Hello,

We sell home cleaning products online and want to add a two-pad window cleaning robot: it clings to the pane by suction and wipes with two round cloth pads. Our customers have tall windows and flats above the ground floor, where cleaning the outside by hand is awkward or dangerous. We expect to sell 100,000 a year. Framed panes from 400 × 400 mm are enough; frameless glass can wait.

The listing will promise 2,500 Pa of suction. The robot must run from our existing 24 V adapter (3.75 A; the robot's label will say 80 W), whose 5.5 × 2.1 mm plug has an M9 × 0.75 locking nut. If the power fails, it must stay on the glass for 30 minutes. If it does come off, our 4 mm safety cord has to catch it after a 1.5 m fall, and the cord's maker measures a jerk of 460 N. It should obey our 38 kHz infrared remote from either side of the glass.

Please keep it within 320 × 160 × 100 mm and 1.2 kg, so that it packs with its accessories in our standard carton and is easy to hold out of a window. It will work between 0 and 40 °C with damp cloths, and some customers will start it with nearly dry ones. Cloths must come off by hand for washing.

Parcels get thrown about, so the packed robot must survive drops from 80 cm. Returns are what hurt us most. Our returns bench must be able to change the battery, the fan or a circuit board with ordinary screwdrivers and put the robot back on sale.

We want to sell at €139, which leaves about €36 for the finished robot, without adapter and accessories. How and where it is made is up to you.

Kind regards,
Head of Product

# The design

**Holding on with one pad while the other slips**

A two-pad robot walks by spinning one pad, which slips and swings the body, while the other stands on the glass as the pivot. Then they swap. So the load case that matters is one pad holding everything.

I budget 950 g, or 9.3 N. With pads of 140 mm, the cloth is pressed on the glass by a land whose middle lies at a radius of 64.5 mm. That circle encloses 13,070 mm², and 2,500 Pa on it gives 33 N a pad. The pivot then needs a friction of 9.3 / 33 = 0.28 for the weight alone. At the permitted 1.2 kg it would need 0.36, so the walls stay thin.

The size limit would allow pads of 150 mm, in a body 310 × 154 mm. But the torque to spin a pad grows with the cube of its radius, so they would need about a quarter more from the drive. Pads of 120 mm would be easy to turn, but they hold only 23 N each, and the pivot would need a friction of 0.40. I stay at 140 mm, with the axles 146 mm apart.

Spinning a pad takes friction × 33 N × 0.0645 m, plus an estimated 0.06 N m for its seal. That is 1.3 N m at a friction of 0.58, and 2.0 N m at 0.9, my figure for a nearly dry cloth. I take these as rated and peak torque. Gravity asks less: 9.3 N × 0.073 m = 0.68 N m with the body level.

**One fan between two gearboxes**

A fan over each pad would give each its own suction, but it doubles the motor, driver and impeller and takes the boards' place. At €36 I use one fan in the middle. It draws air through the cloths, windows in the wheels and ports in the base into a short duct between the gearboxes.

A 61 mm impeller at 20,000 rpm has a tip speed of 64 m/s. Air density × speed² is 4,900 Pa, so 2,500 Pa asks for a pressure coefficient of 0.51, reasonable for a shrouded wheel with backward blades. Impeller, shroud and carrier are moulded in PA6-GF30 for stiffness. The brushless motor sits above the carrier, and a hood turns the exhaust to the sides. This stack needs height only in the middle, so a raised spine covers it and the ends stay low.

**A motor that has to lie down**

Each wheel gets a brushed 385 motor: 8,600 rpm at 0.017 N m, and cheap. Stood on the inner cover at 37.5 mm from the glass, its 38 mm can would reach 75.5 mm, while the deck's underside is at 55.8 mm. Raising the deck by 20 mm would stay within the 100 mm, but the whole robot would be nearly as thick as its spine. So the motor lies along the body, and a worm turns the corner.

The worm has two starts and drives 50 teeth; a 10-tooth pinion then drives a 48-tooth output gear. That is 25 × 4.8 = 120:1. At about 65% efficiency it gives 0.017 × 120 × 0.65 = 1.3 N m at about 70 rpm, and the motor bridges' limit of 1.4 A allows the 2 N m peak. With a friction of 0.08, a single-start worm of this diameter would be about 55% efficient against 70%. Neither would lock, so at rest the bridges short the motors, and the pads' grip holds the body.

The output gear is acetal. At the peak its teeth carry 2 / 0.024 = 83 N, or 83 / (8 × 1 × 0.4) = 26 MPa at the root. The worm is turned brass, and the pinion is oil-filled sintered bronze on a fixed 4 mm pin. Two sealed 15 × 24 × 5 bearings, 17.8 mm apart, carry each output. The pad's 33 N acting at the wheel's rim, 49 mm out, loads each with 33 × 49 / 17.8 = 91 N, little for this size.

A stamped steel angle alone carries the motor. Slots in its foot take up the length, so the worm's bearing sets the position. Two windows in the fan housing bleed exhaust into the motors' space. I estimate a rise of 40 K.

**Pads, cord and parcels**

Each wheel sits on a hexagon with one M4 screw. The cloth is stretched over a ring that a cone centres on the wheel and six spring tabs hold. Peeled from its rim, the ring should let go at 8 to 15 N by estimate.

Either end of the base has an eye for the cord. Two stays, about 2.1 mm thick and 11.5 mm high, lead the jerk to the gearbox: 460 / (2 × 2.1 × 11.5) = 9.5 MPa on average. Bending round the eye is worse. I estimate up to 40 MPa there, close to what ABS bears. A steel eye must carry the jerk into the gearbox walls instead; its anchorage has to be worked out and drop-tested.

For parcel drops, a saddle stands 0.3 mm clear of each motor and catches it when it is thrown toward the base. The other way only the bracket and the worm's bearing hold it, and that load has to be worked out. The battery is held between foam pads.

At 100,000 a year nearly everything else is injection moulded, mostly in ABS, with shapes that need no slides. The two drives are identical, turned half round. One size of screw does 28 places. There are no wheel encoders and, since every pane is framed, no edge sensors: motor current and a gyro tell the controller when the robot meets a frame.

**Power and leads**

Walking takes 1.9 A for the fan, 0.93 A and 0.3 A for the wheels and 0.04 A for the controller: 3.2 A, or 76 W. The charger adds 0.23 A, which would make 82 W, so the controller pauses it while the robot walks.

On backup the wheels stop and the fan drops to 14,500 rpm. Suction falls to 1,300 Pa, which still gives 17 N a pad, and two standing pads then need a friction of 0.27, just under the pivot's 0.28. The fan's power falls with the cube of its speed, to about 19 W with the controller. The 14.8 V, 1 Ah pack has 13.6 Wh usable: 43 minutes, or 13.6 × 0.8 / 19 = 0.57 hours, 34 minutes, once it has aged to 80% capacity. At 16,000 rpm the draw would be 25.4 W, which gives 32 minutes from a new pack but only 26 from the aged one.

One infrared receiver looks out through the top window, another through the base beside the pads. Seven leads with keyed plugs stay inside the body, and none crosses a turning joint.

**Building it and opening it again**

The base takes the seals, lower bearings, motors with worms, output gears, pins and pinions. Then the upper bearings and the inner cover go on, followed by the balanced fan unit, boards, battery and plugs. The shell is screwed on from below, and wheels and pads come last.

On the returns bench the pads snap off, and all six shell screws are in reach beside the wheels. The jack's lead is long enough for the shell to lie alongside. Battery and boards are then open, and the fan unit lifts out after four screws and a few plugs. A wheel motor is the deep repair, as the inner cover must come off.

**Against the email**

- Size: met, 290 × 144 × about 83 mm against 320 × 160 × 100 mm.
- Mass: 950 g by estimate, to be weighed.
- 400 mm pane: it fits, its path is to be tested. With the pivot pad at one frame, the far end reaches 72 + 218 = 290 mm. From the middle it would need 200 + 218 = 418 mm, so there it can't swing right round.
- Suction of 2,500 Pa: to be tested.
- Adapter and 80 W: inside both by the sum, but too narrowly to call met before it is measured. Steady walking takes 76 W, with the charger paused. In short peaks one wheel at its 1.4 A limit would make 3.6 A and 87 W, and both at once 4.7 A, more than the adapter gives. So the controller lets only one wheel peak at a time, and then holds its bridge to 75% duty: 1.4 A × 0.75 = 1.05 A makes 3.3 A and 79 W in all, at a slower spin. Only 1 W is left, so the duty must be set by measuring the whole robot's draw. The jack suits the plug, with 3.2 mm of M9 × 0.75 thread above the panel nut for the locking nut.
- 30 minutes on backup: 43 by the sum, and 34 with a pack aged to 80% capacity, to be tested. A cold pack gives less, so grip and time at 0 °C are to be tested too.
- Cord at 460 N: missed. The ABS eye is close to its limit, and how a steel one is anchored in the gearbox walls has to be worked out before the drop test.
- Remote from both sides: provided for, range to be tested.
- 0 to 40 °C: to be tested, the motors first.
- Damp and nearly dry cloths: a friction of 0.9 asks for 2.0 N m, all that the drive gives in short spells by estimate, so a nearly dry start isn't shown. If it stalls, the gear ratio must rise. A cloth so wet that friction falls below 0.28 would let the pivot slip under the weight alone, and turning asks for more. To be tested; if the pivot slips, the cloth's fabric must change.
- Cloth change by hand: to be tested.
- 80 cm drops: to be tested.
- Repair with screwdrivers: met for fan unit, boards and battery. Were the pack taped to the base, it would have to be pulled off, which can damage the cells and start a fire. So both foam pads stick to the pack alone, and pocket and shell hold it. Unplugged, it lifts out; a new one needs fresh pads.
- 100,000 a year: the processes suit it, but balancing the rotor needs a machine or a supplier of its own.
- €36: not costed, and open until parts and moulds are quoted. The single fan, brushed motors, identical drives, slide-free moulds and missing encoders serve it.

One limit stays. Against a tall frame the shell touches first and leaves a strip of about 4 mm unwiped, and round pads miss about 34 mm into each corner.

**Cord eye still to redraw**

The model that follows still has the ABS eye, which holds up its release.

design.py (build123d, millimetres) builds the pieces and their assembly, and ends with product, the parts list, where each made piece names the folder of its shop programs. Its other words: bodies: what moves as one, the first standing still; joins: how the copies of a body hold; joints: a tree, each at 0 in the pose drawn; holds_by: the pair that keeps a setting, or hand, or load; stops: copies that meet at the end of a range; couples: gears, screws, belts and cables; cables: drawn only; order: each copy with the way it comes from, and how far; show: about six seconds of the product at work; stands: false if it is held, hung or bolted down; mounted: what a wall, door or bench holds; yearly: how many are made in a year; spec: the ratings, loads, sizes and flows of such a product; drives: what moves each axis. Part 1 of 3:

FILE: design.py
"""Oval two-pad window cleaning robot.

The robot's own frame: X across, Y along the body toward the indicator window, Z away from the glass.
ON_GLASS hangs it upright on a pane that lies in the plane y = 0.
"""
import math
from functools import cache

from build123d import *


# ---- Whole robot
LENGTH, WIDTH = 290, 144
END_R = WIDTH / 2
WHEEL_Y = LENGTH / 2 - END_R
HANG_Z = LENGTH / 2
DRAFT = 0.6
SHUT_OFF = 4  # the lean of an opening's edge where the mould's halves shut on each other
CORNER_R, ROOT_R = 1, 0.6  # in the mouldings' inside corners, and at the roots of ribs, bosses and blades

# ---- Top shell
SHELL_WALL = 2.2
SEAM_Z, LEDGE_Z, SHOULDER_Z, DECK_Z, CROWN_Z = 30, 38, 52.5, 58, 84
CEILING_Z = DECK_Z - SHELL_WALL
LEDGE_R, SHOULDER_R, DECK_R = 69.8, 64.8, 56.5
DOME_ACROSS_R, DOME_ALONG_R = 100, 366
WAIST_X, FLANK_R, FLANK_LEAN = 35.8, 283, 17
BAY_Y, BAY_X, BAY_FLARE, BAY_LEAN, BAY_CORNER = 65.5, 21, 16, 7, 4
SPINE_EDGE_R = 2
DISH_D, DISH_Z, DISH_EDGE_R = 44, 80.8, 1.5
SIDE_SLOT_L, END_SLOT_L, SLOT_TOP_Z, SLOT_LAP = 100, 34, 69, 0.5
VENT_D, VENT_PITCH, VENT_Y, VENT_ROWS = 2.2, 4.35, 76, ((51, 15), (47, 14))
NOTCH_W, NOTCH_Y, ROPE_D, ROPE_Y, ROPE_TOP_Z = 13, 138, 5, 137.2, 48
RECESS = 0.7
RECESS_Z = DECK_Z - RECESS
BUTTON_Y, JACK_Y, OVAL_W, OVAL_BEVEL = -90.5, -109, 21.4, 45
LIP_H, LIP_R = 2.5, 70.65

# ---- Trim
WINDOW_Y0, WINDOW_Y1, WINDOW_Y2, WINDOW_X0, WINDOW_X1 = 69.5, 106.5, 113.4, 16.6, 27.4
WINDOW_T, WINDOW_LAND = 1.2, 4
WINDOW_GATE_W, VESTIGE_ROOM = 4, 0.6
LAMP_D, LAMPS = 4, ((-10.7, 96), (10.7, 96))
DISC_D, DISC_T, BEAD_D, DISC_SPIGOT_D = 35, 2, 32, 12
LABEL_L, LABEL_W, LABEL_T, LABEL_Y = 38.6, 13.4, 0.2, -73
BEZEL_D, BEZEL_HOLE_D, BEZEL_Z, CAP_D, CAP_Z = 18.6, 15.6, 60.3, 12.4, 61.5
BUTTON_TRAVEL, BUTTON_PLAY = 0.3, 0.45  # the play keeps the shell off the switch
JACK_D, JACK_PITCH, JACK_TOP_Z, NUT_AF, NUT_H = 9, 0.75, 63, 12, 2.5
GRILLE_T, GRILLE_FOOT, SLIT_W, SLIT_PITCH, SLIT_TOP_Z = 1.8, 7, 3.8, 6.2, 66.5
GRILLE_Z, BACKING_Z, BACKING_T = CEILING_Z - 1.1, 67, 1.4
PEG_D, SIDE_PEGS, END_PEGS = 2, ((41.2, -30), (41.2, 30)), ((-11, 69.5), (11, 69.5))

# ---- Base tray and inner cover
WALL = 2
BASE_Z, BASE_R, BASE_EDGE_R = 19, 71.7, 6
FLOOR_Z = BASE_Z + WALL
SPLIT_Z = 35.5  # the cover meets the base on the worms' axes
COVER_Z = SPLIT_Z + WALL
DUCT_X, DUCT_Y, DUCT_CORNER, COVER_R = 25, 48, 4, 35.5
CHAMBER_R, PIN_BAY_R, WORM_BAY, BRACKET_BAY_AT, BAY_END_AT, COWL_END_AT = 26.3, 19.8, 5.6, 9.3, 22.3, 22.7
GASKET_T, GASKET_GAP, GASKET_W = 1.5, 1, 3
GROOVE_W, GROOVE_WALL, GROOVE_H = 3.4, 1, 1.8
PORT_R, PORT_X0, PORT_X1, BAFFLE_Y = 38, -22, 15, 26
BOSS_D, PILOT_D, CLEAR_D, HEAD_ROOM_D, LUG_D, LUG_SEAT = 6.2, 2.3, 3.2, 6.6, 9, 0.8
LUG_ROOM, LUG_CLEAR_D, SLOT_FLOAT = 0.4, 3.4, 0.3  # room for the scatter between two mouldings; the hole is ISO 273 medium
TUBE_Z = 42
SHELL_SCREWS = [(s * x, s * y) for s in (1, -1) for x, y in ((37, 118), (-47, 105), (51, 0))]
DOWEL_BOSS = (-32.2, 32)  # these two bosses and the two gear pins centre the cover on the tray
WORM_BOSS = (59.6, 86)
EYE_BOSS = (7, 109)
COVER_SCREWS = ((-32.5, 80), DOWEL_BOSS, (27.5, 54.5), WORM_BOSS, EYE_BOSS)  # at each end
EYE_TOP_Z = SEAM_Z + LIP_H
STAY_T, STAY_X, STAY_Y, STAY_END = 2.2, 3.2, ROPE_Y - 1, (-8, 98)  # two walls stay each rope eye
RECEIVER_AT, RECEIVER_L, RECEIVER_W = (-57, 19), 22, 8
WIRE_CLIPS = ((-63, -10), (-63, 2))
BATTERY_AT, BATTERY_W, BATTERY_L, BATTERY_H, BATTERY_PLAY, PAD_T = (50, -48), 24, 76, 25, 0.5, 2

# ---- Wheel drives: a two-start worm on a helical wheel, then a pinion on the output gear.
# A name that ends in _AT is a place along the worm's axis, from the mesh toward the motor.
PRESSURE, BACKLASH, SPREAD = 20, 0.1, 0.12
GEAR_MODULE, GEAR_TEETH, PINION_TEETH, PINION_SHIFT, PINION_ANGLE = 1, 48, 10, 0.4, 30
GEAR_Z, GEAR_FACE, GEAR_RIM_R, GEAR_WEB = 28.3, 8, 20.3, 2.4
WORM_MODULE, WORM_STARTS, WORM_PD, WORM_WHEEL_TEETH = 0.7, 2, 7, 50
WORM_WHEEL_FACE, WORM_WHEEL_RIM_R, WORM_WHEEL_WEB, WORM_WHEEL_HUB_R, WORM_WHEEL_TOP_Z = 5, 15, 2, 7.9, 39.4
PIN_D, PIN_L, PIN_Z, PIN_BOSS_D, PINION_Z, PINION_PLAY, END_PLAY = 4, 28, 15.5, 8, 23.6, 0.05, 0.1  # ISO 2338
PIN_FLOAT = 0.1  # each way in the cover's slot, whose ends carry the pin against the tooth forces
LEAD_ANGLE = math.degrees(math.asin(WORM_STARTS * WORM_MODULE / WORM_PD))
WORM_PITCH = math.pi * WORM_MODULE / math.cos(math.radians(LEAD_ANGLE))
LEAD = WORM_STARTS * WORM_PITCH
WORM_WHEEL_PD = WORM_WHEEL_TEETH * WORM_PITCH / math.pi
PIN_R = ((GEAR_TEETH + PINION_TEETH) / 2 + PINION_SHIFT) * GEAR_MODULE + SPREAD
PIN_X, PIN_Y = PIN_R * math.cos(math.radians(PINION_ANGLE)), WHEEL_Y + PIN_R * math.sin(math.radians(PINION_ANGLE))
WORM_X = PIN_X + (WORM_WHEEL_PD + WORM_PD) / 2 + SPREAD
HUB_BEARING = (15, 24, 5)  # 6802 2RS: its rubber seals keep the wet air out of the gearbox
WORM_BEARING = (4, 9, 4)  # 684
UPPER_BEARING_Z, SEAT_LAND, SEAT_CORNER_R, WORM_BEARING_AT, SEAT_LIP = 38.8, 3, 0.2, -16.5, 1.2
HUB_SHOULDER_D, HUB_BORE_D, HEX_AF, INSERT_HOLE_D, INSERT_L = 17.5, 11, 11, 5.6, 8  # the hole of an M4 insert 6.3 across
WORM_HALF, WORM_HUB_D, WORM_END, WORM_TIP, WORM_BORE_L, WORM_NECK_D = 7, 5.1, 17, -18.5, 9.5, 5.1
CLIP_GROOVE_D, CLIP_T = 3.2, 0.6  # DIN 6799
MOTOR_AT, MOTOR_D, MOTOR_L, MOTOR_BOSS_D, MOTOR_HOLES, MOTOR_SHAFT_D, MOTOR_TAGS = 23, 27.7, 38, 10, 16, 2.3, 11  # 385 can
BRACKET_T, BRACKET_W, BRACKET_TOP, BRACKET_DROP, BRACKET_BEND = 1.2, 28, 8, 9.7, 1
FOOT_AT, FOOT_SCREW_AT, FOOT_SCREWS, FOOT_FLOAT, MOTOR_SCREW_CLEAR = 10, 14.5, 19, 0.5, 2.8
SADDLE_AT, SADDLE_T, SADDLE_GAP = 53, 1.6, 0.3
PRESS, PIN_PRESS, SEAT_PRESS, CRUSH, CRUSH_R = 0.03, 0.05, 0.08, 0.05, 0.5

# ---- Wheels, cleaning rings, cloths
PAD_D, CLOTH_T, HEM_D = 140, 2, 108
RING_R = PAD_D / 2 - CLOTH_T
CLOTH_R = 66.6  # inside, unstretched: 2% under the ring
RING_Z, RING_T, RING_RIBS, COLLAR_T, COLLAR_Z = 6.5, 1.8, 24, 1.6, 14
SEAT_R, SEAT_CONE, NOSE_R, LAND_W, STUDS, STUD_H = 48.9, 35, 47.4, 7, 36, 0.7
TABS, TAB_W, TAB_T, TAB_TOP_Z, TAB_POINT, SLOT_FLARE = 6, 8.6, 1.1, 18.2, 2.3, 4
BARB, BARB_ANGLE = 0.8, 50  # the holding face's angle to the pull
WHEEL_R, WHEEL_Z, WHEEL_RIM_Z, WHEEL_RIBS, RIB_T = 50, 12, 15, 12, 1.4
WHEEL_EYE_R, WHEEL_HUB_Z, WHEEL_SEAT_Z, WHEEL_RIB_Z = 20, 18.4, 9.5, 3.5
AIR_WINDOW_R, AIR_WINDOW_CORNER, SPOKE_W = 40.5, 2, 4
HEX_CORNER_R, HEX_CHAMFER, POCKET_R = 0.8, 0.4, 0.3  # the wheel's two pockets are rounded at the floor
SEAL_R0, SEAL_R1, SEAL_T, SEAL_SQUEEZE, SEAL_LIP = 39.5, 44.5, 3, 0.4, 0.9

# ---- Fan
FAN_R, FAN_RING_Z, INLET_D = 34, 47, 24
BLEED_ANGLE, BLEED_W, BLEED_Z = 12, 11, 44
IMPELLER_D, BLADES, BLADE_T, BLADE_SWEEP, IMPELLER_T = 61, 9, 1.2, 55, 1.5
SHROUD_Z, BACKPLATE_Z, BLADE_SEAT, IMPELLER_HUB_D = 38.3, 45, 0.6, 8.5
BALANCE_R, BALANCE_W, BALANCE_H = 26, 2, 0.7
CARRIER_Z = FAN_RING_Z + GASKET_GAP + WALL
CARRIER_R, CARRIER_DISC_R, VANES = 37.7, 29, 11
FAN_LUG_R, FAN_LUG_ANGLE = 42, 28
FAN_MOTOR_D, FAN_MOTOR_L, FAN_SHAFT_D, FAN_SHAFT_FLAT, FAN_BOSS_D, FAN_HOLES_R = 30, 18, 4, 1.5, 10, 10
FAN_SHOULDER_D, FAN_THREAD_D, FAN_THREAD_L = 5, 3, 5
HOOD_R, HOOD_X, HOOD_Z, HOOD_WALL, HOOD_POST_Z = 37, 27.5, 72.6, 1.6, 60
HOOD_SCREWS = ((0, 24), (0, -24))

# ---- Boards: the power board's places are those of the main board, turned end for end
BOARD_Z, BOARD_T = 47, 1.6
BOARD_TOP = BOARD_Z + BOARD_T
BOARD_X, BOARD_Y0, MAIN_Y, POWER_Y, BOARD_CORNER = 36, 44.5, 120, 100, 2
NOSE_X, NOSE_Y, BOARD_TAB_X, BOARD_TAB_Y = 24, 98, 14, 38  # the main board's nose, and its tab over the chimney
BOARD_SCREWS = ((19, 54), (-25, 93), (-31, 50))
BOARD_RESTS = ((0, 46.5), (0, -BUTTON_Y))
CHIMNEY_AT, CHIMNEY_D, CHIMNEY_BORE, CHIMNEY_TAP_D = (21.2, 44.2), 9, 5, 1.5
XH_PITCH, XH_PLUG_H, PIN_HOLE_D = 2.5, 9.8, 0.95  # JST XH
MAIN_SOCKETS = {"link": (10, 0, 52), "lower motor": (2, -20, 50.5), "upper motor": (2, 31, 61), "receiver": (3, -21, 58)}  # pins, x, y
POWER_SOCKETS = {"link": (10, 0, -52), "fan": (5, 22.5, -59), "battery": (3, 30, -67), "jack": (4, -28.7, -61.5)}
SWITCH_LEGS, PLUNGER_D, SWITCH_H = (6.5, 4.5), 3.5, 11

ON_GLASS = Pos(0, 0, HANG_Z) * Rot(90, 0, 0)
ENDS = (Rot(0, 0, 0), Rot(0, 0, 180))
ON_AXLE = Pos(0, WHEEL_Y)
ON_PIN = Pos(PIN_X, PIN_Y)
ON_WORM = Plane(origin=(WORM_X, PIN_Y, SPLIT_Z), x_dir=(1, 0, 0), z_dir=(0, -1, 0)).location
FLIP = Rot(180, 0, 0)
FLANK_CENTRE = (WAIST_X + FLANK_R, 0)
CUT = Mode.SUBTRACT


def tan(degrees):
    return math.tan(math.radians(degrees))


def polar(r, degrees):
    return r * math.cos(math.radians(degrees)), r * math.sin(math.radians(degrees))


def both_ends(points):
    return [(s * x, s * y) for s in (1, -1) for x, y in points]


FAN_SCREWS = [polar(FAN_LUG_R, FAN_LUG_ANGLE + 90 * k) for k in range(4)]
FAN_MOTOR_SCREWS = [polar(FAN_HOLES_R, 120 * k) for k in range(3)]
BRACKET_SCREWS = [(WORM_X + s * FOOT_SCREWS / 2, PIN_Y - FOOT_SCREW_AT) for s in (-1, 1)]
FOOT_Z = SPLIT_Z - BRACKET_DROP


# ---------------------------------------------------------------- features, placed at the builder's current locations
def turned(profile, mode=Mode.ADD):
    """Revolves a profile of (radius, z) corners about Z; a third number rounds its corner."""
    section = Face(Wire.make_polygon([(r, 0, z) for r, z, *_ in profile]))
    for r, z, radius in (corner for corner in profile if len(corner) == 3):
        section = section.fillet_2d(radius, [section.vertices().sort_by_distance((r, 0, z))[0]])
    add(Solid.revolve(section, 360, Axis.Z), mode=mode)


def prism(outline, z0, z1, draft=DRAFT, mode=Mode.ADD):
    """Extrudes an outline from z0 to z1; it narrows toward z1 by the draft."""
    way = Vector(0, 0, z1 - z0)
    solid = Solid.extrude(outline.face().moved(Pos(0, 0, z0)), way)
    if draft:
        sides = [f for f in solid.faces() if abs(f.normal_at().Z) < 0.5]
        solid = solid.draft(sides, Plane((0, 0, z0), z_dir=way), draft)
    add(solid, mode=mode)


def post(d, z0, z1, draft=DRAFT, mode=Mode.ADD):
    """A round post that stands on z0 and is d across at its tip z1."""
    turned([(0, z0), (d / 2 + abs(z1 - z0) * tan(draft), z0), (d / 2, z1), (0, z1)], mode)


def boss(d, z0, z1, draft=DRAFT):
    """A post with a rounded root."""
    root, sunk = d / 2 + abs(z1 - z0) * tan(draft), z0 - math.copysign(0.5, z1 - z0)
    turned([(0, sunk), (root + ROOT_R + 0.1, sunk), (root + ROOT_R + 0.1, z0), (root, z0, ROOT_R), (d / 2, z1), (0, z1)])


def round_roots(builder, z, way=1, radius=ROOT_R):
    """Rounds the root of every wall that stands on the level z (way 1) or hangs from it (-1)."""
    floors = [f for f in builder.faces().filter_by(Plane.XY) if abs(f.center().Z - z) < 0.01 and f.normal_at().Z * way > 0]
    wall_edges = {e for f in builder.faces() if (f.center(CenterOf.BOUNDING_BOX).Z - z) * way > 0.01 for e in f.edges()}
    fillet([e for f in floors for e in f.edges() if e in wall_edges], radius)


def hole(d, mouth, floor, draft=0.0, lead_in=0.0):
    """A hole that is d across at its mouth."""
    way = math.copysign(lead_in, floor - mouth)
    entry = [(d / 2 + lead_in, mouth), (d / 2, mouth + way)] if lead_in else [(d / 2, mouth)]
    turned([(0, mouth), *entry, (d / 2 - abs(floor - mouth) * tan(draft), floor), (0, floor)], CUT)


def pilot(mouth, floor):
    """The cored hole for a 2.9 thread-forming screw."""
    hole(PILOT_D, mouth, floor, 0.5, 0.3)


def locating_slot(d, play, place, mouth, floor, lead_in):
    """A blind slot, d wide, that points at the robot's middle: it holds sideways, and lets two mouldings shrink differently."""
    with BuildSketch(mode=Mode.PRIVATE) as plan:
        with Locations(place):
            SlotCenterToCenter(2 * play, d, rotation=math.degrees(math.atan2(place[1], place[0])))
    with BuildSketch(mode=Mode.PRIVATE) as entry:
        add(plan.sketch)
        offset(amount=lead_in)
    prism(plan.sketch, mouth, floor, 0, CUT)
    prism(entry.sketch, mouth, mouth + lead_in, 45, CUT)


def crush_ribs(r, z0, z1):
    """Eight round ribs on the circle r, pointed toward z1. They give way to what is pressed on and take up the moulding's scatter."""
    lead = math.copysign(0.8, z1 - z0)
    with PolarLocations(r, 8, 22.5):
        turned([(0, z0), (CRUSH_R, z0), (CRUSH_R, z1 - lead), (0.1, z1), (0, z1)])


def bearing_seat(mouth, lead_in, floor):
    """The solid seat of a 6802, with a cone that leads the ring in. Its corner is rounded less than the ring's own edge."""
    r, start = (HUB_BEARING[1] - SEAT_PRESS) / 2, mouth + math.copysign(lead_in, floor - mouth)
    turned([(0, mouth), (r + 0.35, mouth), (r, start), (r, floor, SEAT_CORNER_R), (0, floor)], CUT)


def box_plan(x0, x1, y0, y1, corner=0.0):
    with BuildSketch() as plan:
        with Locations(((x0 + x1) / 2, (y0 + y1) / 2)):
            RectangleRounded(x1 - x0, y1 - y0, corner) if corner else Rectangle(x1 - x0, y1 - y0)
    return plan.sketch


def pad_plan(length, width, corner=0.0):
    return box_plan(-length / 2, length / 2, -width / 2, width / 2, corner)


def worm_plan(half, at0, at1, corner=0.0):
    """A rectangle about the worm's axis."""
    return box_plan(WORM_X - half, WORM_X + half, PIN_Y - at1, PIN_Y - at0, corner)


def barrel(r, at0, at1, mode=Mode.ADD):
    """A cylinder on the worm's axis."""
    add(Solid.make_cylinder(r, at1 - at0, Plane(ON_WORM).offset(at0)), mode=mode)


def vault(r, at0, at1, mode=Mode.ADD):
    """A half cylinder over the worm's axis, with drafted ends."""
    with BuildPart() as arch:
        prism(worm_plan(r + 2, at0, at1), SPLIT_Z, SPLIT_Z + r + 1, 1)
        barrel(r, at0 - 1, at1 + 1, Mode.INTERSECT)
    add(arch.part, mode=mode)


def radial_rib(profile, thickness, root_z, tip_z):
    """A drafted rib along +X with a profile of (radius, z) corners."""
    with BuildPart() as rib:
        with BuildSketch(Plane.XZ):
            Polygon(*profile, align=None)
        extrude(amount=thickness, both=True)
        prism(box_plan(-1, END_R, -thickness / 2, thickness / 2), root_z, tip_z, mode=Mode.INTERSECT)
    return rib.part


def oval_body(section):
    """Carries a section, symmetric about X = 0, round the robot's oval."""
    half = split(section, Plane.YZ, mode=Mode.PRIVATE).face().moved(Rot(90, 0, 0))
    with BuildPart() as body:
        add(Solid.extrude(section.face().moved(Pos(0, -WHEEL_Y) * Rot(90, 0, 0)), Vector(0, 2 * WHEEL_Y, 0)))
        with Locations(*(end * ON_AXLE for end in ENDS)):
            add(Solid.revolve(half, 180, Axis.Z))
    return body.part


def oval_plan(r):
    with BuildSketch() as plan:
        SlotCenterToCenter(2 * WHEEL_Y, 2 * r, rotation=90)
    return plan.sketch


def notch_plan(width, y):
    """A round-ended tongue from y out past the end of the body."""
    with BuildSketch() as plan:
        with Locations((0, y + 15)):
            SlotOverall(30, width, rotation=90)
    return plan.sketch


# ---------------------------------------------------------------- top shell
@cache
def shell_body(inset):
    """Rim, ledge, leaning wall, bevelled shoulder and flat deck."""
    foot_z = SEAM_Z - 8
    corners = [(END_R + 8 * tan(1), foot_z, 0), (END_R - 7.5 * tan(1), LEDGE_Z - 0.5, 1.2), (LEDGE_R, LEDGE_Z, 0.6), (SHOULDER_R, SHOULDER_Z, 8), (DECK_R, DECK_Z, 4)]
    with BuildSketch() as section:
        Polygon(*[c[:2] for c in corners], *[(-x, z) for x, z, _ in corners[::-1]], align=None)
        for x, z, radius in corners[1:]:
            fillet([v for v in section.vertices() if math.dist((abs(v.X), v.Y), (x, z)) < 0.01], radius)
        if inset:  # the second offset rounds the inside corner under the ledge
            offset(amount=-inset - ROOT_R)
            offset(amount=ROOT_R)
        add(box_plan(-WIDTH, WIDTH, 0, SEAM_Z - inset), mode=CUT)
    return oval_body(section.sketch)


def bay_plan(grow):
    far = LENGTH / 2
    with BuildSketch() as plan:
        spread = BAY_X + (far - BAY_Y) * tan(BAY_FLARE)
        Polygon((-BAY_X, BAY_Y), (BAY_X, BAY_Y), (spread, far), (-spread, far), align=None)
        fillet(plan.vertices(), BAY_CORNER)
        offset(amount=grow)
    return plan.sketch


@cache
def spine(inset):
    """The dome, cut to an X by two flanks and two bays."""
    low, high = BASE_Z, CROWN_Z + 2
    with BuildPart() as dome:
        swing = Axis((0, 0, CROWN_Z - DOME_ALONG_R), (1, 0, 0))
        with BuildSketch(Plane(Pos(swing.position) * Rot(60, 0, 0))):
            with Locations(Pos(0, DOME_ALONG_R - DOME_ACROSS_R) * Rot(0, 0, -90)):
                Circle(DOME_ACROSS_R - inset)
        revolve(axis=swing, revolution_arc=60)
        prism(pad_plan(LENGTH, 2 * (WHEEL_Y + DECK_R - 10)), low, high, 0, Mode.INTERSECT)
        flank = [(FLANK_R + inset / math.cos(math.radians(FLANK_LEAN)) + (z - DECK_Z) * tan(FLANK_LEAN), z) for z in (low - 1, high)]
        with Locations(*(end * Pos(*FLANK_CENTRE) for end in ENDS)):
            turned([(0, low - 1), *flank, (0, high)], CUT)
        with Locations(*ENDS):
            prism(bay_plan(inset + (high - DECK_Z) * tan(BAY_LEAN)), high, DECK_Z - 10, BAY_LEAN, CUT)
        if inset in (0, SHELL_WALL):
            crown = dome.faces().sort_by(SortBy.AREA).filter_by(GeomType.TORUS)[-1]
            fillet([e for e in crown.edges() if e.position_at(0.5).Z > DECK_Z + 2 - inset], CORNER_R if inset else SPINE_EDGE_R)
        split(bisect_by=Plane.XY.offset(DECK_Z - inset - 0.3))
    return dome.part


@cache
def skin(inset=0.0):
    """The shell's outer form, or the form that lies so far inside it."""
    with BuildPart() as form:
        add(shell_body(inset))
        add(spine(inset))
        dish_r, dish_z = DISH_D / 2 - 1 + inset / 2, DISH_Z - inset
        with Locations(Rot(0, 0, 135)):
            turned([(0, dish_z), (dish_r, dish_z), (dish_r + 5 * tan(25), dish_z + 5), (0, dish_z + 5)], CUT)
        if not inset:
            fillet([e for e in form.edges(Select.NEW) if e.geom_type != GeomType.LINE and e.position_at(0.5).Z > DISH_Z + 0.2], DISH_EDGE_R)
        floor_z = SEAM_Z + LIP_H + SHELL_WALL - inset
        with Locations(*ENDS):
            prism(notch_plan(NOTCH_W + 2 * inset + 1.4, NOTCH_Y - inset - 0.7), DECK_Z, floor_z, 1.7, CUT)
    return form.part


def flank_band(outward, inward, length):
    """A strip along the foot of the spine's flank."""
    with BuildSketch() as plan:
        with Locations(FLANK_CENTRE):
            Circle(FLANK_R + inward)
            Circle(FLANK_R - outward, mode=CUT)
        add(box_plan(0, END_R, -length / 2, length / 2), mode=Mode.INTERSECT)
    return plan.sketch


@cache
def outlet_slots():
    """The two side outlets and the two end slots, open down to the deck."""
    with BuildPart() as slots:
        with Locations(*ENDS):
            prism(flank_band(SLOT_LAP, 7, SIDE_SLOT_L), CEILING_Z - 1, SLOT_TOP_Z, 1)
            prism(box_plan(-END_SLOT_L / 2, END_SLOT_L / 2, BAY_Y - 6, BAY_Y + SLOT_LAP), CEILING_Z - 1, SLOT_TOP_Z, 1)
    return slots.part


def window_plan(grow=0.0):
    with BuildSketch() as plan:
        with BuildLine():
            Polyline((-WINDOW_X1, WINDOW_Y1), (-WINDOW_X0, WINDOW_Y0), (WINDOW_X0, WINDOW_Y0), (WINDOW_X1, WINDOW_Y1))
            ThreePointArc((WINDOW_X1, WINDOW_Y1), (0, WINDOW_Y2), (-WINDOW_X1, WINDOW_Y1))
        make_face()
        if grow:
            offset(amount=grow, kind=Kind.INTERSECTION)
        fillet(plan.vertices(), 2.5)
    return plan.sketch


def jack_plan(play=0.0):
    """The jack's thread has a flat, which stops it turning in the shell."""
    with BuildSketch() as plan:
        Circle(JACK_D / 2 + play)
        add(box_plan(JACK_D / 2 - 0.5 + play, JACK_D, -JACK_D, JACK_D), mode=CUT)
    return plan.sketch


def vent_holes():
    places = []
    for radius, count in VENT_ROWS:
        for k in range(count):
            x = (k - (count - 1) / 2) * VENT_PITCH
            places.append((x, VENT_Y + math.sqrt(radius**2 - x**2)))
    return both_ends(places)


def rope_ways():
    """The rope holes run up behind the wall of each notch and open into it."""
    with BuildPart() as ways:
        with Locations(*both_ends([(0, ROPE_Y)])):
            turned([(0, SEAM_Z), (ROPE_D / 2 + 0.1, SEAM_Z), (ROPE_D / 2 - 0.1, ROPE_TOP_Z - 1.5), (ROPE_D / 2 - 1.6, ROPE_TOP_Z), (0, ROPE_TOP_Z)])
    return ways.part


@cache
def make_top_shell():
    with BuildPart() as inside:  # screw bosses and the ribs that hold the battery down
        with Locations(*SHELL_SCREWS):
            post(BOSS_D, DECK_Z, TUBE_Z)
            pilot(TUBE_Z, CEILING_Z - 2)
        with Locations(Pos(*BATTERY_AT)):
            with GridLocations(0, BATTERY_L / 2, 1, 2):
                prism(box_plan(-2, 6, -0.75, 0.75), DECK_Z, FLOOR_Z + BATTERY_H + 1.65 * PAD_T)
        add(shell_body(SHELL_WALL / 2), mode=Mode.INTERSECT)
    with BuildPart() as sleeves:  # round the rope holes
        with Locations(*both_ends([(0, ROPE_Y)])):
            post(ROPE_D + 3, DECK_Z, SEAM_Z + LIP_H)
        add(skin(SHELL_WALL / 2), mode=Mode.INTERSECT)
    with BuildPart() as backing:  # lips behind the grilles, which take the fingers that grip the spine
        side, end = (GRILLE_T + 0.5 + (SLOT_TOP_Z - DECK_Z) * tan(lean) for lean in (FLANK_LEAN, BAY_LEAN))
        with Locations(ENDS[1]):
            prism(flank_band(-side, side + BACKING_T, SIDE_SLOT_L - 12), BACKING_Z, DISH_Z, -DRAFT)
            prism(box_plan(3 - END_SLOT_L / 2, END_SLOT_L / 2 - 3, BAY_Y - end - BACKING_T, BAY_Y - end), BACKING_Z, DISH_Z, -DRAFT)
        add(spine(SHELL_WALL / 2), mode=Mode.INTERSECT)
    with BuildPart() as shell:
        add(skin())
        add(skin(SHELL_WALL), mode=CUT)
        prism(oval_plan(LIP_R + 0.15), SEAM_Z, SEAM_Z + LIP_H, 0, CUT)
        add(inside.part)
        add(sleeves.part)
        add(outlet_slots(), mode=CUT)
        with Locations(*ENDS):
            add(backing.part)
        with Locations(*both_ends(SIDE_PEGS + END_PEGS)):
            post(PEG_D, CEILING_Z, GRILLE_Z, 0)
        # Window seat and opening
        prism(window_plan(0.15), DECK_Z, RECESS_Z, 0, CUT)
        with Locations((0, WINDOW_Y0)):  # a pocket for the vestige of the window's gate
            prism(pad_plan(WINDOW_GATE_W + 2 * VESTIGE_ROOM, 2 * VESTIGE_ROOM, 0.3), DECK_Z, RECESS_Z, 0, CUT)
        prism(window_plan(-WINDOW_LAND), DECK_Z, CEILING_Z, 0, CUT)
        # Oval recess with the holes for button and jack
        with BuildSketch(mode=Mode.PRIVATE) as oval:
            with Locations((0, (BUTTON_Y + JACK_Y) / 2 + 0.5)):
                SlotCenterToCenter(BUTTON_Y - JACK_Y - 1, OVAL_W, rotation=90)
        prism(oval.sketch, DECK_Z, RECESS_Z, OVAL_BEVEL, CUT)
        with Locations((0, BUTTON_Y)):
            hole(BEZEL_HOLE_D, DECK_Z, CEILING_Z)
        with Locations((0, JACK_Y)):
            prism(jack_plan(0.1), DECK_Z, CEILING_Z, 0, CUT)
        hole(DISC_SPIGOT_D + 0.2, DISH_Z, DISH_Z - SHELL_WALL)
        with Locations(*vent_holes()):
            hole(VENT_D, DECK_Z + 1, CEILING_Z - 1)
        add(rope_ways(), mode=CUT)
    return shell.part


# ---------------------------------------------------------------- trim
def make_indicator_window():
    with BuildPart() as window:
        prism(window_plan(), RECESS_Z, RECESS_Z + WINDOW_T, 0)
        prism(window_plan(-WINDOW_LAND - 0.15), RECESS_Z, CEILING_Z, 0)  # locating rim
        prism(window_plan(-WINDOW_LAND - 1.25), RECESS_Z, CEILING_Z, 0, CUT)
        chamfer(window.faces().sort_by(Axis.Z)[-1].edges(), 0.3)
        with Locations(*LAMPS):
            hole(LAMP_D + 0.8, RECESS_Z, DECK_Z + 1, lead_in=0.4)
    return window.part


def make_centre_disc():
    r, bead, spigot = DISC_D / 2, BEAD_D / 2, DISC_SPIGOT_D / 2
    with BuildPart() as disc:
        turned([(0, 0), (r, 0), (r, DISC_T - 0.4), (r - 0.4, DISC_T), (0, DISC_T)])
        turned([(bead - 0.6, DISC_T), (bead + 0.6, DISC_T), (bead + 0.2, DISC_T + 0.4), (bead - 0.2, DISC_T + 0.4)])
        turned([(spigot - 1.1, 0), (spigot, 0), (spigot, -1.7), (spigot - 0.3, -2), (spigot - 1.1, -2)])
    return disc.part


def make_label():
    with BuildPart() as label:
        with BuildSketch():
            RectangleRounded(LABEL_L, LABEL_W, 1.5)
        extrude(amount=LABEL_T)
    return label.part


SLIT_Z = (GRILLE_Z - 1, SLIT_TOP_Z)
GRILLE_TOP_Z = SLOT_TOP_Z - 0.2


def grille_section(lean, back0, back1):
    """Corners (depth behind the wall's foot, z) of a leaning strip."""
    at = lambda back, z: (back + (z - DECK_Z) * tan(lean), z)
    return [at(back0, GRILLE_Z), at(back1, GRILLE_Z), at(back1, GRILLE_TOP_Z), at(back0, GRILLE_TOP_Z)]


def side_grille_blank():
    with BuildPart() as strip:
        with Locations(FLANK_CENTRE):
            turned([(FLANK_R + back, z) for back, z in grille_section(FLANK_LEAN, 0.35, 0.35 + GRILLE_T)])
        prism(box_plan(0, END_R, 0.3 - SIDE_SLOT_L / 2, SIDE_SLOT_L / 2 - 0.3), GRILLE_Z, SLOT_TOP_Z, 1, Mode.INTERSECT)
    return strip.part


def side_grille_slits():
    with BuildPart() as slits:
        with Locations(FLANK_CENTRE):
            with PolarLocations(FLANK_R, 15, 180 - 7 * (step := math.degrees(SLIT_PITCH / FLANK_R)), 15 * step):
                prism(box_plan(-1, 6, -SLIT_W / 2, SLIT_W / 2), *SLIT_Z, 1)
    return slits.part


def make_side_grille():
    with BuildPart() as grille:
        add(side_grille_blank())
        prism(flank_band(GRILLE_FOOT, 0, SIDE_SLOT_L - 0.6), GRILLE_Z, CEILING_Z, 1)
        add(side_grille_slits(), mode=CUT)
        with Locations(*SIDE_PEGS):
            hole(PEG_D + 0.15, CEILING_Z, GRILLE_Z)
    return grille.part


def end_grille_blank():
    with BuildPart() as strip:
        with BuildSketch(Plane.YZ):
            Polygon(*[(BAY_Y - back, z) for back, z in grille_section(BAY_LEAN, 0.2, 0.2 + GRILLE_T)], align=None)
        extrude(amount=END_SLOT_L, both=True)
        prism(box_plan(0.3 - END_SLOT_L / 2, END_SLOT_L / 2 - 0.3, 0, LENGTH), GRILLE_Z, SLOT_TOP_Z, 1, Mode.INTERSECT)
    return strip.part


def end_grille_slits():
    with BuildPart() as slits:
        with GridLocations(SLIT_PITCH, 0, 5, 1):
            prism(box_plan(-SLIT_W / 2, SLIT_W / 2, BAY_Y - 5, BAY_Y + 0.7), *SLIT_Z, 1)
    return slits.part


def make_end_grille():
    with BuildPart() as grille:
        add(end_grille_blank())
        prism(box_plan(0.3 - END_SLOT_L / 2, END_SLOT_L / 2 - 0.3, BAY_Y - 0.5, BAY_Y + GRILLE_FOOT), GRILLE_Z, CEILING_Z, 1)
        add(end_grille_slits(), mode=CUT)
        with Locations(*END_PEGS):
            hole(PEG_D + 0.15, CEILING_Z, GRILLE_Z)
    return grille.part


BEZEL_FOOT_Z = RECESS_Z - 2.8
CAP_FLANGE_T = 1
CAP_FLANGE_Z = BEZEL_FOOT_Z - BUTTON_PLAY - CAP_FLANGE_T


def make_button_ring():
    r, neck, bore = BEZEL_D / 2, BEZEL_HOLE_D / 2 - 0.08, CAP_D / 2 + BUTTON_PLAY
    with BuildPart() as ring:
        turned([(bore, BEZEL_FOOT_Z), (neck - 0.3, BEZEL_FOOT_Z), (neck, BEZEL_FOOT_Z + 0.3), (neck, RECESS_Z), (r, RECESS_Z), (r - 0.1, BEZEL_Z - 1), (r - 1.1, BEZEL_Z), (bore + 0.1, BEZEL_Z)])
    return ring.part


def make_button_cap():
    r, ceiling = CAP_D / 2, BOARD_TOP + SWITCH_H
    with BuildPart() as cap:
        post(CAP_D - 0.15, CAP_FLANGE_Z, CAP_Z)
        fillet(cap.edges().sort_by(Axis.Z)[-1], 0.8)
        turned([(0, CAP_Z - 0.3), (r - 2.6, CAP_Z - 0.3), (r - 1.8, CAP_Z), (0, CAP_Z)], CUT)
        post(CAP_D + 2, CAP_FLANGE_Z, CAP_FLANGE_Z + CAP_FLANGE_T, 0)
        hole(CAP_D - 2.6, CAP_FLANGE_Z, ceiling, DRAFT)
        post(PLUNGER_D + 2.2, ceiling, ceiling - 3, 0)
        hole(PLUNGER_D + 0.25, ceiling - 3, ceiling, lead_in=0.2)
        crush_ribs(PLUNGER_D / 2 - CRUSH + CRUSH_R, ceiling, ceiling - 3)
    return cap.part


# ---------------------------------------------------------------- base tray and inner cover
@cache
def tray(inset=0.0):
    """The tray's outer form, or the room in it."""
    top_r, side = BASE_R - inset * 1.1, (SEAM_Z - BASE_Z - inset) * tan(5)
    with BuildSketch() as section:
        Polygon((side - top_r, BASE_Z + inset), (top_r - side, BASE_Z + inset), (top_r, SEAM_Z), (-top_r, SEAM_Z), align=None)
        fillet(section.vertices().group_by(Axis.Y)[0], BASE_EDGE_R - inset)
    return oval_body(section.sketch)


@cache
def duct_plan(grow=0.0):
    """The vacuum duct: it lies under the fan, between the two greased gearboxes."""
    with BuildSketch() as plan:
        RectangleRounded(2 * (DUCT_X + grow), 2 * (DUCT_Y + grow), DUCT_CORNER + grow)
        with Locations(*both_ends([(0, WHEEL_Y)])):
            Circle(CHAMBER_R + WALL - grow, mode=CUT)
        fillet([v for v in plan.vertices() if abs(v.X) < DUCT_X - DUCT_CORNER - 1 and abs(v.Y) > DUCT_Y + grow - 0.01], DUCT_CORNER + grow)
    return plan.sketch


def duct_band(inner, outer):
    """A strip that follows the duct's wall, measured from the wall's middle."""
    with BuildSketch() as plan:
        add(duct_plan(WALL / 2 + outer))
        add(duct_plan(WALL / 2 + inner), mode=CUT)
    return plan.sketch


def port_plan():
    """The opening from the duct to one wheel, inside its seal."""
    with BuildSketch() as plan:
        with Locations(ON_AXLE):
            Circle(PORT_R)
            Circle(CHAMBER_R + WALL + 0.6, mode=CUT)
        add(box_plan(PORT_X0, PORT_X1, 0, DUCT_Y - 0.6), mode=Mode.INTERSECT)
        fillet(plan.vertices(), 1)
    return plan.sketch


def toward_wall(x, y):
    """The place of a screw beside the duct or a gearbox, with +X pointing at its wall."""
    return Pos(x, y) * Rot(0, 0, math.degrees(math.atan2(WHEEL_Y - y if y > DUCT_Y else 0, -x)))


SEAT_AT0, SEAT_AT1 = WORM_BEARING_AT - 0.05, WORM_BEARING_AT + WORM_BEARING[2] + 0.05
WORM_SEAT_R, SEAT_LIP_R = (WORM_BEARING[1] - PRESS) / 2, WORM_BEARING[1] / 2 - 0.6
PEDESTAL_HALF, PEDESTAL_AT0, PEDESTAL_AT1 = WORM_BEARING[1] / 2 + WALL, WORM_TIP - 1 - WALL, SEAT_AT1 + SEAT_LIP
PEDESTAL_CORE_Z = SPLIT_Z - WORM_BEARING[1] / 2 - WALL
BRACKET_BAY = BRACKET_W / 2 + 0.15


def pedestal_core_plan(grow=0.0):
    """The pocket that hollows the worm bearing's pedestal from below."""
    with BuildSketch() as plan:
        add(worm_plan(PEDESTAL_HALF - WALL + grow, PEDESTAL_AT0 + WALL - grow, PEDESTAL_AT1 - WALL - 0.5 + grow))
        fillet(plan.vertices(), 1)
    return plan.sketch


def gearbox(grow, z0, z1, mode=Mode.ADD):
    """The bays of output gear, worm wheel, worm and bracket, narrowing from z0 to z1."""
    slope = (SPLIT_Z - FLOOR_Z) * tan(DRAFT) * (z1 > z0)
    for place, r in ((ON_AXLE, CHAMBER_R), (ON_PIN, PIN_BAY_R)):
        with Locations(place):
            turned([(0, z0), (r + grow + slope, z0), (r + grow + slope - abs(z1 - z0) * tan(DRAFT), z1), (0, z1)], mode)
    prism(worm_plan(WORM_BAY + grow + slope, PEDESTAL_AT1 - grow, FOOT_SCREW_AT), z0, z1, mode=mode)
    prism(worm_plan(BRACKET_BAY + grow + slope, BRACKET_BAY_AT - grow - slope, BAY_END_AT if grow else MOTOR_AT + 1), z0, z1, mode=mode)


def stays_plan():
    """Two walls lead the rope's jerk from the sides of its eye to the gearbox, one of them through the cover's boss."""
    with BuildSketch() as plan:
        for start, end in (((STAY_X, STAY_Y), EYE_BOSS), ((-STAY_X, STAY_Y), STAY_END)):
            SlotCenterPoint((Vector(start) + Vector(end)) / 2, end, STAY_T)
    return plan.sketch


@cache
def make_base_tray():
    wall_z, seat_z, groove_z = SPLIT_Z - GASKET_GAP, FLOOR_Z + HUB_BEARING[2] + 0.5, SPLIT_Z - GROOVE_H - 0.3
    cover_bosses = [end * toward_wall(*at) for end in ENDS for at in COVER_SCREWS]
    with BuildPart() as rope_eye:
        prism(notch_plan(ROPE_D + 2 * WALL + 0.3, ROPE_Y - ROPE_D / 2 - WALL - 0.15), BASE_Z, EYE_TOP_Z)
        prism(oval_plan(LIP_R - 0.5), BASE_Z, EYE_TOP_Z, 0, Mode.INTERSECT)
        with BuildPart(mode=CUT):
            prism(oval_plan(END_R), BASE_Z, SEAM_Z, 0)
            add(tray(WALL / 2), mode=CUT)
    with BuildPart() as walls:  # gearboxes and duct, with a rib to each of the cover's bosses
        with Locations(*ENDS):
            gearbox(WALL, FLOOR_Z, SPLIT_Z)
            prism(worm_plan(PEDESTAL_HALF + 0.15, PEDESTAL_AT0 - 0.15, 0, WALL + 0.5), FLOOR_Z, SPLIT_Z)
            for stay in stays_plan().faces():
                prism(stay, FLOOR_Z, EYE_TOP_Z)
        prism(pad_plan(2 * DUCT_X - 10, 2 * DUCT_Y + 20), SPLIT_Z, groove_z, 0, CUT)
        prism(duct_plan(WALL + 0.3), FLOOR_Z, wall_z)
        with Locations(*cover_bosses):
            prism(box_plan(2, 9.5, -0.8, 0.8), FLOOR_Z, SPLIT_Z - 4)
        prism(duct_plan(), wall_z, FLOOR_Z, mode=CUT)
        with Locations(*ENDS):
            gearbox(0, SPLIT_Z, FLOOR_Z, CUT)
        # A baffle keeps spray from the port out of the corner where the pressure is tapped
        prism(box_plan(PORT_X1 + 0.8, PORT_X1 + 0.8 + RIB_T, BAFFLE_Y, DUCT_Y + 1), FLOOR_Z, groove_z)
    with BuildPart() as mount:  # a saddle that stands clear of the hot can and catches it in a fall; a rib and two bosses for the bracket's foot
        prism(worm_plan(MOTOR_D / 2 - 3, SADDLE_AT - SADDLE_T / 2, SADDLE_AT + SADDLE_T / 2), FLOOR_Z, FOOT_Z)
        barrel(MOTOR_D / 2 + SADDLE_GAP, MOTOR_AT, END_R, CUT)
        rib_at = MOTOR_AT - BRACKET_T - BRACKET_BEND
        prism(worm_plan(BRACKET_BAY + 1, rib_at - RIB_T - 0.3, rib_at - 0.2), FLOOR_Z, FOOT_Z)
        with Locations(*BRACKET_SCREWS):
            post(BOSS_D, FLOOR_Z, FOOT_Z)
    with BuildPart() as pocket:  # for the battery, with gaps at the cover's bosses
        with Locations(Pos(*BATTERY_AT)):
            prism(pad_plan(BATTERY_W + 2 * (BATTERY_PLAY + RIB_T), BATTERY_L + 2 * (BATTERY_PLAY + RIB_T), 2.5), FLOOR_Z - 1, FLOOR_Z + 7)
            prism(pad_plan(BATTERY_W + 2 * BATTERY_PLAY, BATTERY_L + 2 * BATTERY_PLAY, 1.2), FLOOR_Z + 7, FLOOR_Z - 1, mode=CUT)
        with Locations(*both_ends(COVER_SCREWS)):
            prism(pad_plan(14, 9), SEAM_Z, BASE_Z, mode=CUT)
    with BuildPart() as base:
        add(tray())
        prism(oval_plan(LIP_R), SEAM_Z, SEAM_Z + LIP_H, 0)
        prism(oval_plan(BASE_R - WALL * 1.1), SEAM_Z, SEAM_Z + LIP_H, 0, CUT)
        add(tray(WALL), mode=CUT)
        add(walls.part)
        add(pocket.part)
        with Locations(*ENDS):
            add(mount.part)
            with Locations(ON_PIN):
                post(PIN_BOSS_D, FLOOR_Z, PINION_Z - END_PLAY, 0)
            with Locations(ON_AXLE):
                post(HUB_BEARING[1] + 2 * WALL, FLOOR_Z, seat_z)
        # Bosses for the cover, and wells for the shell's screws
        with Locations(*cover_bosses):
            post(BOSS_D, FLOOR_Z, SPLIT_Z + LUG_SEAT)
        with Locations(*SHELL_SCREWS):
            post(HEAD_ROOM_D + 3, FLOOR_Z, TUBE_Z)
        round_roots(base, FLOOR_Z)
        with Locations(*ENDS):
            add(rope_eye.part)
            with Locations(*BRACKET_SCREWS):
                pilot(FOOT_Z, FLOOR_Z - 1)
            # The rope's hole flares where the rope bends round the eye
            with Locations((0, ROPE_Y)):
                r = ROPE_D / 2 + 0.1
                turned([(0, BASE_Z), (r + 1.3, BASE_Z), (r + 0.6, BASE_Z + 0.5), (r + 0.15, BASE_Z + 1.5), (r, SEAM_Z + LIP_H), (0, SEAM_Z + LIP_H)], CUT)
            # The worm's bearing lies between two lips, which take its thrust
            barrel(WORM_SEAT_R, SEAT_AT0, SEAT_AT1, CUT)
            barrel(SEAT_LIP_R, WORM_TIP - 1, 0, CUT)
            prism(worm_plan(WORM_SEAT_R + 0.3, SEAT_AT0 - 0.3, SEAT_AT1 + 0.3), SPLIT_Z, SPLIT_Z - 0.6, 30, CUT)
            prism(pedestal_core_plan(), BASE_Z - 1, PEDESTAL_CORE_Z, 1, CUT)
            prism(port_plan(), FLOOR_Z + ROOT_R, BASE_Z, 0, CUT)
            with Locations(ON_PIN):  # the gear pin's seat, two diameters deep; a slot in the cover steadies its other end
                boss(PIN_BOSS_D - 1, BASE_Z, PIN_Z - WALL, 5)
                hole(PIN_D - PIN_PRESS, PINION_Z - END_PLAY, PIN_Z, lead_in=0.3)
        # Bearing seats and the rings that centre the hub seals
        with Locations(*(end * ON_AXLE for end in ENDS)):
            with PolarLocations(0, 5, PINION_ANGLE + 60, 300):
                prism(box_plan(HUB_BEARING[1] / 2 + 1, CHAMBER_R + 1, -RIB_T / 2, RIB_T / 2), FLOOR_Z - 0.5, GEAR_Z - GEAR_FACE / 2 - 0.8)
            bearing_seat(seat_z, 0.6, FLOOR_Z)
            hole(HUB_BEARING[1] - 3, FLOOR_Z, BASE_Z)
            turned([(SEAL_R0 - 1.2, BASE_Z), (SEAL_R0 - 0.1, BASE_Z), (SEAL_R0 - 0.2, BASE_Z - 0.8), (SEAL_R0 - 1.2, BASE_Z - 0.8)])
        # Screw holes
        with Locations(*cover_bosses):
            pilot(SPLIT_Z + LUG_SEAT, FLOOR_Z + 1)
        with Locations(*SHELL_SCREWS):
            hole(HEAD_ROOM_D + 0.4, BASE_Z, TUBE_Z - WALL, DRAFT)
            hole(CLEAR_D, TUBE_Z - WALL, TUBE_Z)
        # Clips for the lower motor's lead, and the receiver's opening
        with Locations(*WIRE_CLIPS):
            with GridLocations(4.9, 0, 2, 1):
                post(2, FLOOR_Z - 0.5, FLOOR_Z + 6.5)
        with Locations(RECEIVER_AT):
            prism(pad_plan(RECEIVER_W + 0.2, RECEIVER_L + 0.2, 1.6), FLOOR_Z, BASE_Z, 0, CUT)
    return base.part


def make_duct_gasket():
    with BuildPart() as gasket:
        with BuildSketch():
            add(duct_band(-GASKET_W / 2, GASKET_W / 2))
        extrude(amount=GASKET_T)
    return gasket.part


HUB_TOP_Z = UPPER_BEARING_Z + HUB_BEARING[2]

def humps(grow):
    """The room over one gearbox, or the form that lies so far outside it."""
    bay_r, bay_z, cowl_z = PIN_BAY_R - 0.2 + grow, UPPER_BEARING_Z + grow, SPLIT_Z + BRACKET_TOP + 0.5 + grow
    with BuildPart() as cowl:  # over the bracket, and open toward the motor
        prism(worm_plan(BRACKET_BAY + 0.3 + grow, MOTOR_AT - 5 - grow, MOTOR_AT + 5), SPLIT_Z, cowl_z, 1)
        if not grow:
            fillet([e for e in cowl.edges() if e.center().Z > SPLIT_Z + 1], ROOT_R)
        prism(worm_plan(BRACKET_W, 0, COWL_END_AT), SPLIT_Z, cowl_z + 1, SHUT_OFF, Mode.INTERSECT)
    with BuildPart() as form:
        with Locations(ON_AXLE):
            post(HUB_BEARING[1] - 3 + 3.8 * grow, SPLIT_Z, HUB_TOP_Z + 0.6 + grow, 1)
        with Locations(ON_PIN):
            turned([(0, SPLIT_Z), (bay_r + (bay_z - SPLIT_Z) * tan(1), SPLIT_Z), (bay_r, bay_z, ROOT_R + grow / 2), (0, bay_z)])
            post(2 * (WORM_WHEEL_HUB_R + 1 + grow), SPLIT_Z, WORM_WHEEL_TOP_Z + 0.7 + grow, 1)
        vault(WORM_BAY + grow, PEDESTAL_AT1 - grow, BAY_END_AT - 2)
        vault(SEAT_LIP_R + 1.3 * grow, WORM_TIP - 1 - grow, 0)
        add(cowl.part)
    return form.part


def bleeds():
    """Two windows in the fan's housing, on its exhaust side: each blows on one wheel motor."""
    with BuildPart() as windows:
        with PolarLocations(0, 2, BLEED_ANGLE):
            prism(box_plan(FAN_R - 1.6, FAN_R + WALL + 1.5, -BLEED_W / 2, BLEED_W / 2), SPLIT_Z, BLEED_Z, 3)
    return windows.part


@cache
def make_inner_cover():
    post_z, thrust_z = CARRIER_Z - WALL + LUG_SEAT, WORM_WHEEL_TOP_Z + END_PLAY
    with BuildPart() as cover:
        with BuildSketch(Plane.XY.offset(SPLIT_Z)):
            add(oval_plan(COVER_R))
            Circle(FAN_R + WALL + 1)
            with Locations(*(end * ON_PIN for end in ENDS)):
                Circle(PIN_BAY_R + WALL + 0.8)
            with Locations(*(end * toward_wall(*at) * Pos(4, 0) for end in ENDS for at in COVER_SCREWS)):
                SlotCenterToCenter(8, LUG_D)
            with Locations(*FAN_SCREWS):
                Circle(LUG_D / 2)
            with Locations(*both_ends(BOARD_SCREWS)):
                Circle(BOSS_D / 2 + 1)
            with Locations(*ENDS):
                add(worm_plan(WORM_BAY + WALL + 0.8, PEDESTAL_AT0 - 0.8, FOOT_SCREW_AT))
                add(worm_plan(BRACKET_BAY + WALL + 1.2, PIN_Y - WORM_BOSS[1], BAY_END_AT - 0.3))
                add(worm_plan(MOTOR_D / 2 + 1, BAY_END_AT - 0.3, MOTOR_AT + MOTOR_L + 1.5), mode=CUT)  # the motor lies in the open
        extrude(amount=WALL)
        # The groove in which the duct's gasket is stuck; the tray's wall enters it
        for inner, outer in ((-GROOVE_W / 2 - GROOVE_WALL, -GROOVE_W / 2), (GROOVE_W / 2, GROOVE_W / 2 + GROOVE_WALL)):
            prism(duct_band(inner, outer), SPLIT_Z, SPLIT_Z - GROOVE_H, 0)
        # Fan housing with its inlet, its cooling windows and the carrier's posts
        turned([(FAN_R - 0.1, COVER_Z), (FAN_R + WALL + 0.1, COVER_Z), (FAN_R + WALL, FAN_RING_Z), (FAN_R, FAN_RING_Z)])
        with Locations(*ENDS):
            add(humps(WALL))
        round_roots(cover, COVER_Z)
        hole(INLET_D + 3.6, SPLIT_Z, COVER_Z)
        add(bleeds(), mode=CUT)
        with Locations(*FAN_SCREWS):
            boss(BOSS_D, COVER_Z, post_z)
            pilot(post_z, COVER_Z + 0.5)
        with Locations(*ENDS):
            with Locations(*BOARD_RESTS):
                boss(2.6, COVER_Z, BOARD_Z, 2)
            add(humps(0), mode=CUT)
            barrel(WORM_SEAT_R, SEAT_AT0 - 0.25, SEAT_AT1 + 0.25, CUT)
            with Locations(ON_AXLE):
                bearing_seat(SPLIT_Z, HUB_TOP_Z - SEAT_LAND - SPLIT_Z, HUB_TOP_Z)
            with Locations(ON_PIN):
                post(PIN_BOSS_D - 0.6, thrust_z, BOARD_Z)
            locating_slot(PIN_D + 0.02, PIN_FLOAT, (PIN_X, PIN_Y), thrust_z, PIN_Z + PIN_L + 0.5, 0.4)
            locating_slot(BOSS_D + 0.04, SLOT_FLOAT, DOWEL_BOSS, SPLIT_Z, SPLIT_Z + LUG_SEAT, 0.3)
            with Locations(*BOARD_SCREWS):
                boss(BOSS_D, COVER_Z, BOARD_Z)
                pilot(BOARD_Z, COVER_Z + 0.3)
            for at in COVER_SCREWS:
                with Locations(at):
                    post(LUG_D - 0.6, COVER_Z, COVER_Z + LUG_SEAT, 0)
                    if at != DOWEL_BOSS:
                        hole(BOSS_D + LUG_ROOM, SPLIT_Z, SPLIT_Z + LUG_SEAT, lead_in=0.3)
                    hole(LUG_CLEAR_D, SPLIT_Z, COVER_Z + LUG_SEAT)
        # Chimney to the pressure sensor: a dead end behind a small hole, so no air flows to carry water in
        with Locations(CHIMNEY_AT):
            boss(CHIMNEY_D, COVER_Z, BOARD_Z - GASKET_GAP)
            hole(CHIMNEY_BORE + 0.2, BOARD_Z - GASKET_GAP, COVER_Z, DRAFT)
            hole(CHIMNEY_TAP_D, COVER_Z, SPLIT_Z)
    return cover.part


def washer(bore, outside, thickness):
    with BuildPart() as ring:
        with BuildSketch():
            Circle(outside / 2)
            Circle(bore / 2, mode=CUT)
        extrude(amount=thickness)
    return ring.part


FAN_GASKET = (2 * FAN_R + WALL - GASKET_W, 2 * FAN_R + WALL + GASKET_W, GASKET_T)
SENSOR_GASKET = (CHIMNEY_BORE, CHIMNEY_BORE + 2 * GASKET_W, GASKET_T)
HUB_SEAL = (2 * SEAL_R0, 2 * SEAL_R1, SEAL_T)
BATTERY_PAD = (BATTERY_W - 4, BATTERY_L - 20, 2)


def make_fan_gasket():
    return washer(*FAN_GASKET)


def make_sensor_gasket():
    return washer(*SENSOR_GASKET)


def make_hub_seal():
    return washer(*HUB_SEAL)


def make_battery_pad():
    with BuildPart() as pad:
        with BuildSketch():
            RectangleRounded(*BATTERY_PAD)
        extrude(amount=PAD_T)
    return pad.part


SENSOR_W, SENSOR_L, SENSOR_Z = 5, 7, FLOOR_Z + 1.2  # TSOP38238 lying lens down


def make_receiver_window():
    with BuildPart() as window:
        prism(pad_plan(RECEIVER_W, RECEIVER_L, 1.5), FLOOR_Z, BASE_Z, 0)
        prism(pad_plan(RECEIVER_W + 3, RECEIVER_L + 3, 2), FLOOR_Z, SENSOR_Z, 0)
        with GridLocations(SENSOR_W + 1.3, 0, 2, 1):
            prism(pad_plan(1.2, SENSOR_L), SENSOR_Z, SENSOR_Z + 2.8, 0)
        prism(pad_plan(SENSOR_W + 0.1, RECEIVER_L - 3, 1), SENSOR_Z, BASE_Z + 1.2, 0, CUT)
    return window.part


# ---------------------------------------------------------------- wheel drive
def gear_outline(module, teeth, shift=0.0, helix=0.0, thinning=BACKLASH):
    """Involute teeth, one of them centred on +X."""
    slant = math.cos(math.radians(helix))
    pitch_r, pressure = module * teeth / slant / 2, math.atan(tan(PRESSURE) / slant)
    base_r, thick = pitch_r * math.cos(pressure), module * (math.pi / 2 + 2 * shift * tan(PRESSURE)) / slant - thinning
    involute = lambda r: math.degrees(math.tan(a := math.acos(min(base_r / r, 1))) - a)
    half = lambda r: math.degrees(thick / pitch_r / 2) + involute(pitch_r) - involute(r)
    root_r, tip_r = pitch_r + (shift - 1.25) * module, pitch_r + (shift + 1) * module
    foot_r = max(root_r, base_r)
    radii = (foot_r, (foot_r + tip_r) / 2, tip_r)
    edges, step = [], 360 / teeth
    for k in range(teeth):
        rising = [polar(r, k * step - half(r)) for r in radii]
        falling = [polar(r, k * step + half(r)) for r in radii[::-1]]
        edges += [Edge.make_three_point_arc(*rising), Edge.make_line(rising[-1], falling[0]), Edge.make_three_point_arc(*falling)]
        floor = [polar(foot_r, k * step + half(foot_r)), polar(root_r, (k + 0.5) * step), polar(foot_r, (k + 1) * step - half(foot_r))]
        edges.append(Edge.make_three_point_arc(*floor) if foot_r > root_r else Edge.make_line(floor[0], floor[2]))
    return Face(Wire(edges))


def pinion_outline(thinning=0.0):
    """The pinion's teeth, with a gap toward the output gear."""
    return gear_outline(GEAR_MODULE, PINION_TEETH, PINION_SHIFT, thinning=thinning).rotate(Axis.Z, PINION_ANGLE + 180 + 180 / PINION_TEETH)


def hexagon(across_flats, corner=0.0):
    with BuildSketch() as plan:
        RegularPolygon(across_flats / 2, 6, major_radius=False)
        if corner:
            fillet(plan.vertices(), corner)
    return plan.sketch


HUB_FLOOR_Z = WHEEL_Z + INSERT_L + 3.5


def make_output_gear():
    """A dished rim on a hub with two journals, the wheel's hexagon and the insert's hole."""
    journal, shoulder, hex_top, lower_z = (HUB_BEARING[0] + SEAT_PRESS) / 2, HUB_SHOULDER_D / 2, WHEEL_HUB_Z + 0.6, FLOOR_Z + HUB_BEARING[2]
    with BuildPart() as gear:
        prism(gear_outline(GEAR_MODULE, GEAR_TEETH), GEAR_Z - GEAR_FACE / 2, GEAR_Z + GEAR_FACE / 2, 0)
        for s in (-1, 1):
            hole(2 * GEAR_RIM_R, GEAR_Z + s * GEAR_FACE / 2, GEAR_Z + s * GEAR_WEB / 2, 3)
        turned([(0, hex_top), (journal - 0.8, hex_top), (journal, FLOOR_Z), (journal, lower_z), (shoulder, lower_z), (shoulder + 0.12, GEAR_Z), (shoulder, UPPER_BEARING_Z),
                (journal, UPPER_BEARING_Z), (journal, HUB_TOP_Z - 0.7), (journal - 0.4, HUB_TOP_Z), (0, HUB_TOP_Z)])
        prism(hexagon(HEX_AF, HEX_CORNER_R), hex_top, WHEEL_Z)
        chamfer(gear.faces().sort_by(Axis.Z)[0].edges(), HEX_CHAMFER)
        hole(HUB_BORE_D, HUB_TOP_Z, HUB_FLOOR_Z, DRAFT)
        hole(INSERT_HOLE_D, WHEEL_Z, WHEEL_Z + INSERT_L + 1.5, 0.55)
    return gear.part


WORM_WHEEL_Z = (SPLIT_Z - WORM_WHEEL_FACE / 2, SPLIT_Z + WORM_WHEEL_FACE / 2)


def make_pinion():
    """Its teeth run on up into the worm wheel, as a spline; its oil-filled bore runs on the gear pin."""
    with BuildPart() as pinion:
        prism(pinion_outline(), PINION_Z, WORM_WHEEL_Z[1], 0)
        hole(PIN_D + PINION_PLAY, PINION_Z, WORM_WHEEL_Z[1])
    return pinion.part
